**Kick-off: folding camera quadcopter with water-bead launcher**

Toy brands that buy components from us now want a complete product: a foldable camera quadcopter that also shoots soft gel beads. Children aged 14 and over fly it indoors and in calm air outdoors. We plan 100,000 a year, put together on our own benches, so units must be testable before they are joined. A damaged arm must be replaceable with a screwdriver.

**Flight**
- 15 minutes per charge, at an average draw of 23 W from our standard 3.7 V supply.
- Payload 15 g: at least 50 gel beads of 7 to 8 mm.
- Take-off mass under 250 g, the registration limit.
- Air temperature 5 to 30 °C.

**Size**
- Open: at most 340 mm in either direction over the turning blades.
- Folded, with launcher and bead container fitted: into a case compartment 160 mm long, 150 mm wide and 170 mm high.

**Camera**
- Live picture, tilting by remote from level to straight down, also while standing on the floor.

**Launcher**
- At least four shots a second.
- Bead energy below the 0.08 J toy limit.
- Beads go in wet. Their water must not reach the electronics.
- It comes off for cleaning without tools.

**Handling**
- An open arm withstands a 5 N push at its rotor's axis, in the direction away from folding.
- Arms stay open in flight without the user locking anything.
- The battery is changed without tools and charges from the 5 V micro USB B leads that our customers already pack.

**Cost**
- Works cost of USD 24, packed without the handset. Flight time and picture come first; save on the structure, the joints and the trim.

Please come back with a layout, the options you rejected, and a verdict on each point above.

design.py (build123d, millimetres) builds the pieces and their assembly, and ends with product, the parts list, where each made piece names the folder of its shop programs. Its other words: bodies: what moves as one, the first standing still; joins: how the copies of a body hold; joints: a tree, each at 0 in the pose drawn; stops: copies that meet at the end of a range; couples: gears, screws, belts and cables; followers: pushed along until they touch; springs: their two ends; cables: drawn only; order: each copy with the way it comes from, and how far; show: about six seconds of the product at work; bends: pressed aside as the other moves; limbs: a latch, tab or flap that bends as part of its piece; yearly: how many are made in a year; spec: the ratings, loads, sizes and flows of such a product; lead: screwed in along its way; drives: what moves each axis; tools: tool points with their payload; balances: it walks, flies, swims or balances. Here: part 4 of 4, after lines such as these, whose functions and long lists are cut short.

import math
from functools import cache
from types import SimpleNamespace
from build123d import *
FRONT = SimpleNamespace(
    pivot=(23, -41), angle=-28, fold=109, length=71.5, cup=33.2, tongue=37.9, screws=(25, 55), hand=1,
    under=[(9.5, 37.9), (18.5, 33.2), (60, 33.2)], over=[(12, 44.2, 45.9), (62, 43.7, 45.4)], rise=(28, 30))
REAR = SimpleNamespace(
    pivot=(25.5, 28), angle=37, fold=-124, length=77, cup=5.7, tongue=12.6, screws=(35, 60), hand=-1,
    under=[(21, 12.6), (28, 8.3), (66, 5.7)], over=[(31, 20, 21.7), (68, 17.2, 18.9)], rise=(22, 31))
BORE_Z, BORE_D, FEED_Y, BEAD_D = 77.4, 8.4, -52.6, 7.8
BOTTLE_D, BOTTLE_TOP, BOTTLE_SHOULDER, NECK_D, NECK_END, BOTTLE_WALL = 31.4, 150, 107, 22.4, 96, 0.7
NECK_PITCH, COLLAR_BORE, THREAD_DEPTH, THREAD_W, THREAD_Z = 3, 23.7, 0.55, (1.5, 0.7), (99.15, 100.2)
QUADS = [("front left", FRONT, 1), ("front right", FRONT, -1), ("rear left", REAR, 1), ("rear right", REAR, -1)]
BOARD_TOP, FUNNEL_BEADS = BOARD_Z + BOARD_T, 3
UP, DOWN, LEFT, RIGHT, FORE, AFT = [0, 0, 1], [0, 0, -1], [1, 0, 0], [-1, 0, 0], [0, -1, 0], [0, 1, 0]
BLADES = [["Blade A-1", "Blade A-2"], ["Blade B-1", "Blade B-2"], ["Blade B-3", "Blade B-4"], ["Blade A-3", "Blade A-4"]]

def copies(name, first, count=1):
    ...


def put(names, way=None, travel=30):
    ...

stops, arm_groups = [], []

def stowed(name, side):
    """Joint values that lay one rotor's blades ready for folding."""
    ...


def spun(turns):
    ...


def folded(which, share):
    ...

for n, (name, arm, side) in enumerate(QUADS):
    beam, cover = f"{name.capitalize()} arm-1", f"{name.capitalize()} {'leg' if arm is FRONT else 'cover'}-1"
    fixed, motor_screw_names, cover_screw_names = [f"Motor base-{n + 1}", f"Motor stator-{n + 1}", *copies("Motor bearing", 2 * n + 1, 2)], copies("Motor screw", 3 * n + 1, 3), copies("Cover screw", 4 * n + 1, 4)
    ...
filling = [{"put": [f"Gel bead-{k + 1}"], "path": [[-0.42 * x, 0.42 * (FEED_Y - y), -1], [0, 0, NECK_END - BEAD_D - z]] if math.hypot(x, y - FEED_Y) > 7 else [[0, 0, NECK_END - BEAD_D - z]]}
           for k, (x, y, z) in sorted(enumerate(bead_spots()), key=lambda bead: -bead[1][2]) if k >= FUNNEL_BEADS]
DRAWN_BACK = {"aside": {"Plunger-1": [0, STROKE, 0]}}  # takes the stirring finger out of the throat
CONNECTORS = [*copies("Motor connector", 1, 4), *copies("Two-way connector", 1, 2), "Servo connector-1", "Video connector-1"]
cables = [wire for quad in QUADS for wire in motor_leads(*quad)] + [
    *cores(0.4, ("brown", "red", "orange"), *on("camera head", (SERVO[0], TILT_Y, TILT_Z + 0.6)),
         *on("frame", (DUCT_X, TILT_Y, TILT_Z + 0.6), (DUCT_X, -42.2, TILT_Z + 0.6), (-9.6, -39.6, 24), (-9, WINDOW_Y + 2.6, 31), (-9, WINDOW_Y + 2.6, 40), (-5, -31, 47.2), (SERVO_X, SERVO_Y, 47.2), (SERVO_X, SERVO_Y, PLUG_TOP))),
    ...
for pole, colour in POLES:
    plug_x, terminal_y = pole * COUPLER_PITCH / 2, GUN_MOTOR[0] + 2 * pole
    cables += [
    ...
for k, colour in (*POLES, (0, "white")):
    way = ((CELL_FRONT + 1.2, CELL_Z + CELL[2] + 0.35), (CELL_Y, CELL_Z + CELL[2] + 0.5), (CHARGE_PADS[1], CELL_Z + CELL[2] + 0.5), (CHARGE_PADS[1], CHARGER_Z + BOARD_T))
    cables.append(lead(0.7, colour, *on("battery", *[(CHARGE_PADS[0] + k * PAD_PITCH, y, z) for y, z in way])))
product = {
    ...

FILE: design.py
    "tools": [{"on": "Hopper-1", "at": [0, FEED_Y, 120], "payload_kg": 0.015}],
    "balances": True,
    "cables": cables,

    "order": [
        *arm_groups,
        {"group": "board", "steps": [put("Main board-1"), put([*CONNECTORS, "Board thermistor-1"], UP), put(["Power switch-1", "Switch plunger-1"], UP)]},
        {"group": "head", "steps": [put("Camera face-1"), put("Front camera-1", AFT), put(["Tilt servo-1", "Servo output-1"], AFT), put("Camera case-1", AFT), put(copies("Camera screw", 1, 2), AFT)]},
        {"group": "gimbal", "steps": [put("Camera bracket-1"), put("@head", FORE), put(["Left cheek-1", "Right cheek-1"], FORE), put(copies("Cheek screw", 1, 2), FORE)]},
        {"group": "belly", "steps": [put("Belly cover-1"), put("Flow camera-1", UP), put("Power plug-1", UP), put([*copies("Detent leaf", 3, 2), *copies("Friction ring", 3, 2)], UP)]},
        {"group": "pack", "steps": [put("Battery tray-1"), put("Cell-1", UP), put(["Power socket-1", "Charging board-1"], UP), put("Battery lid-1", UP)]},
        {"group": "plunger", "steps": [put("Plunger-1"), put("Plunger spring-1", AFT), put("Hopper-1", UP) | DRAWN_BACK]},  # the finger goes into the hopper first
        {"group": "launcher", "steps": [
            put("Right launcher half-1"), put(copies("Gear pin", 1, 2), LEFT), put(["Launcher motor-1", "Launcher motor shaft-1"], LEFT), put("@plunger", LEFT),
            put("Crank wheel-1", LEFT), put("Idler gear-1", LEFT), put("Motor pinion-1", LEFT), put(["Bead lip-1", "Muzzle-1"], LEFT),
            put("Left launcher half-1", LEFT), put(copies("Launcher screw", 1, 3), RIGHT), put("Roof panel-1", DOWN), put(copies("Foot screw", 1, 2), DOWN)]},
        # The board goes in first, and its battery plug down through the deck to the belly's posts. All that sends plugs up through the decks follows, before the roof closes.
        put("Lower shell-1"), put("@board", UP), put(copies("Board screw", 1, 4), UP),
        put("@gimbal", DOWN, 40), put("@rear left arm", DOWN), put("@rear right arm", DOWN), put("@belly", DOWN), put([*copies("Pivot screw", 3, 2), *copies("Shell screw", 5, 2)], DOWN),
        put(["Lamp board-1", "Video module-1", *copies("Detent leaf", 1, 2), *copies("Friction ring", 1, 2)], UP),
        put("@front left arm", UP, 60), put("@front right arm", UP, 60), put(["Nose band-1", "Power button-1"], UP), put("Upper shell-1", UP),
        put([*copies("Pivot screw", 1, 2), *copies("Shell screw", 1, 4)], DOWN, 40), put([blade for two in BLADES for blade in two], UP), put(copies("Blade screw", 1, 8), UP),
        put("Roof seal-1", UP), put("@launcher", UP), put("Gel bead-1", UP) | DRAWN_BACK, *[put(name, UP) for name in copies("Gel bead", 2, FUNNEL_BEADS - 1)],
        {"group": "bottle", "steps": [put("Bottle-1"), *filling]}, put("@bottle", UP, 12) | {"lead": NECK_PITCH, "at": [0, FEED_Y, NECK_END]}, put("@pack", AFT, 90)],
    "show": [
        {"move": spun(2) | {"camera tilt": 90}, "seconds": 1.2, "steady": True},
        {"move": spun(4) | {"camera tilt": 0, "launcher crank": 720}, "seconds": 1.6, "steady": True},
        {"move": {joint: angle + spun(4).get(joint, 0) for name, _, side in QUADS for joint, angle in stowed(name, side).items()}, "seconds": 0.7},
        {"move": folded(REAR, 1), "seconds": 0.7}, {"move": folded(FRONT, 1), "seconds": 0.7}, {"move": folded(FRONT, 0), "seconds": 0.6}, {"move": folded(REAR, 0), "seconds": 0.6}],
    "spec": {"grams": 193, "volts": 3.7, "watts": 23, "run_hours": 0.25},
}
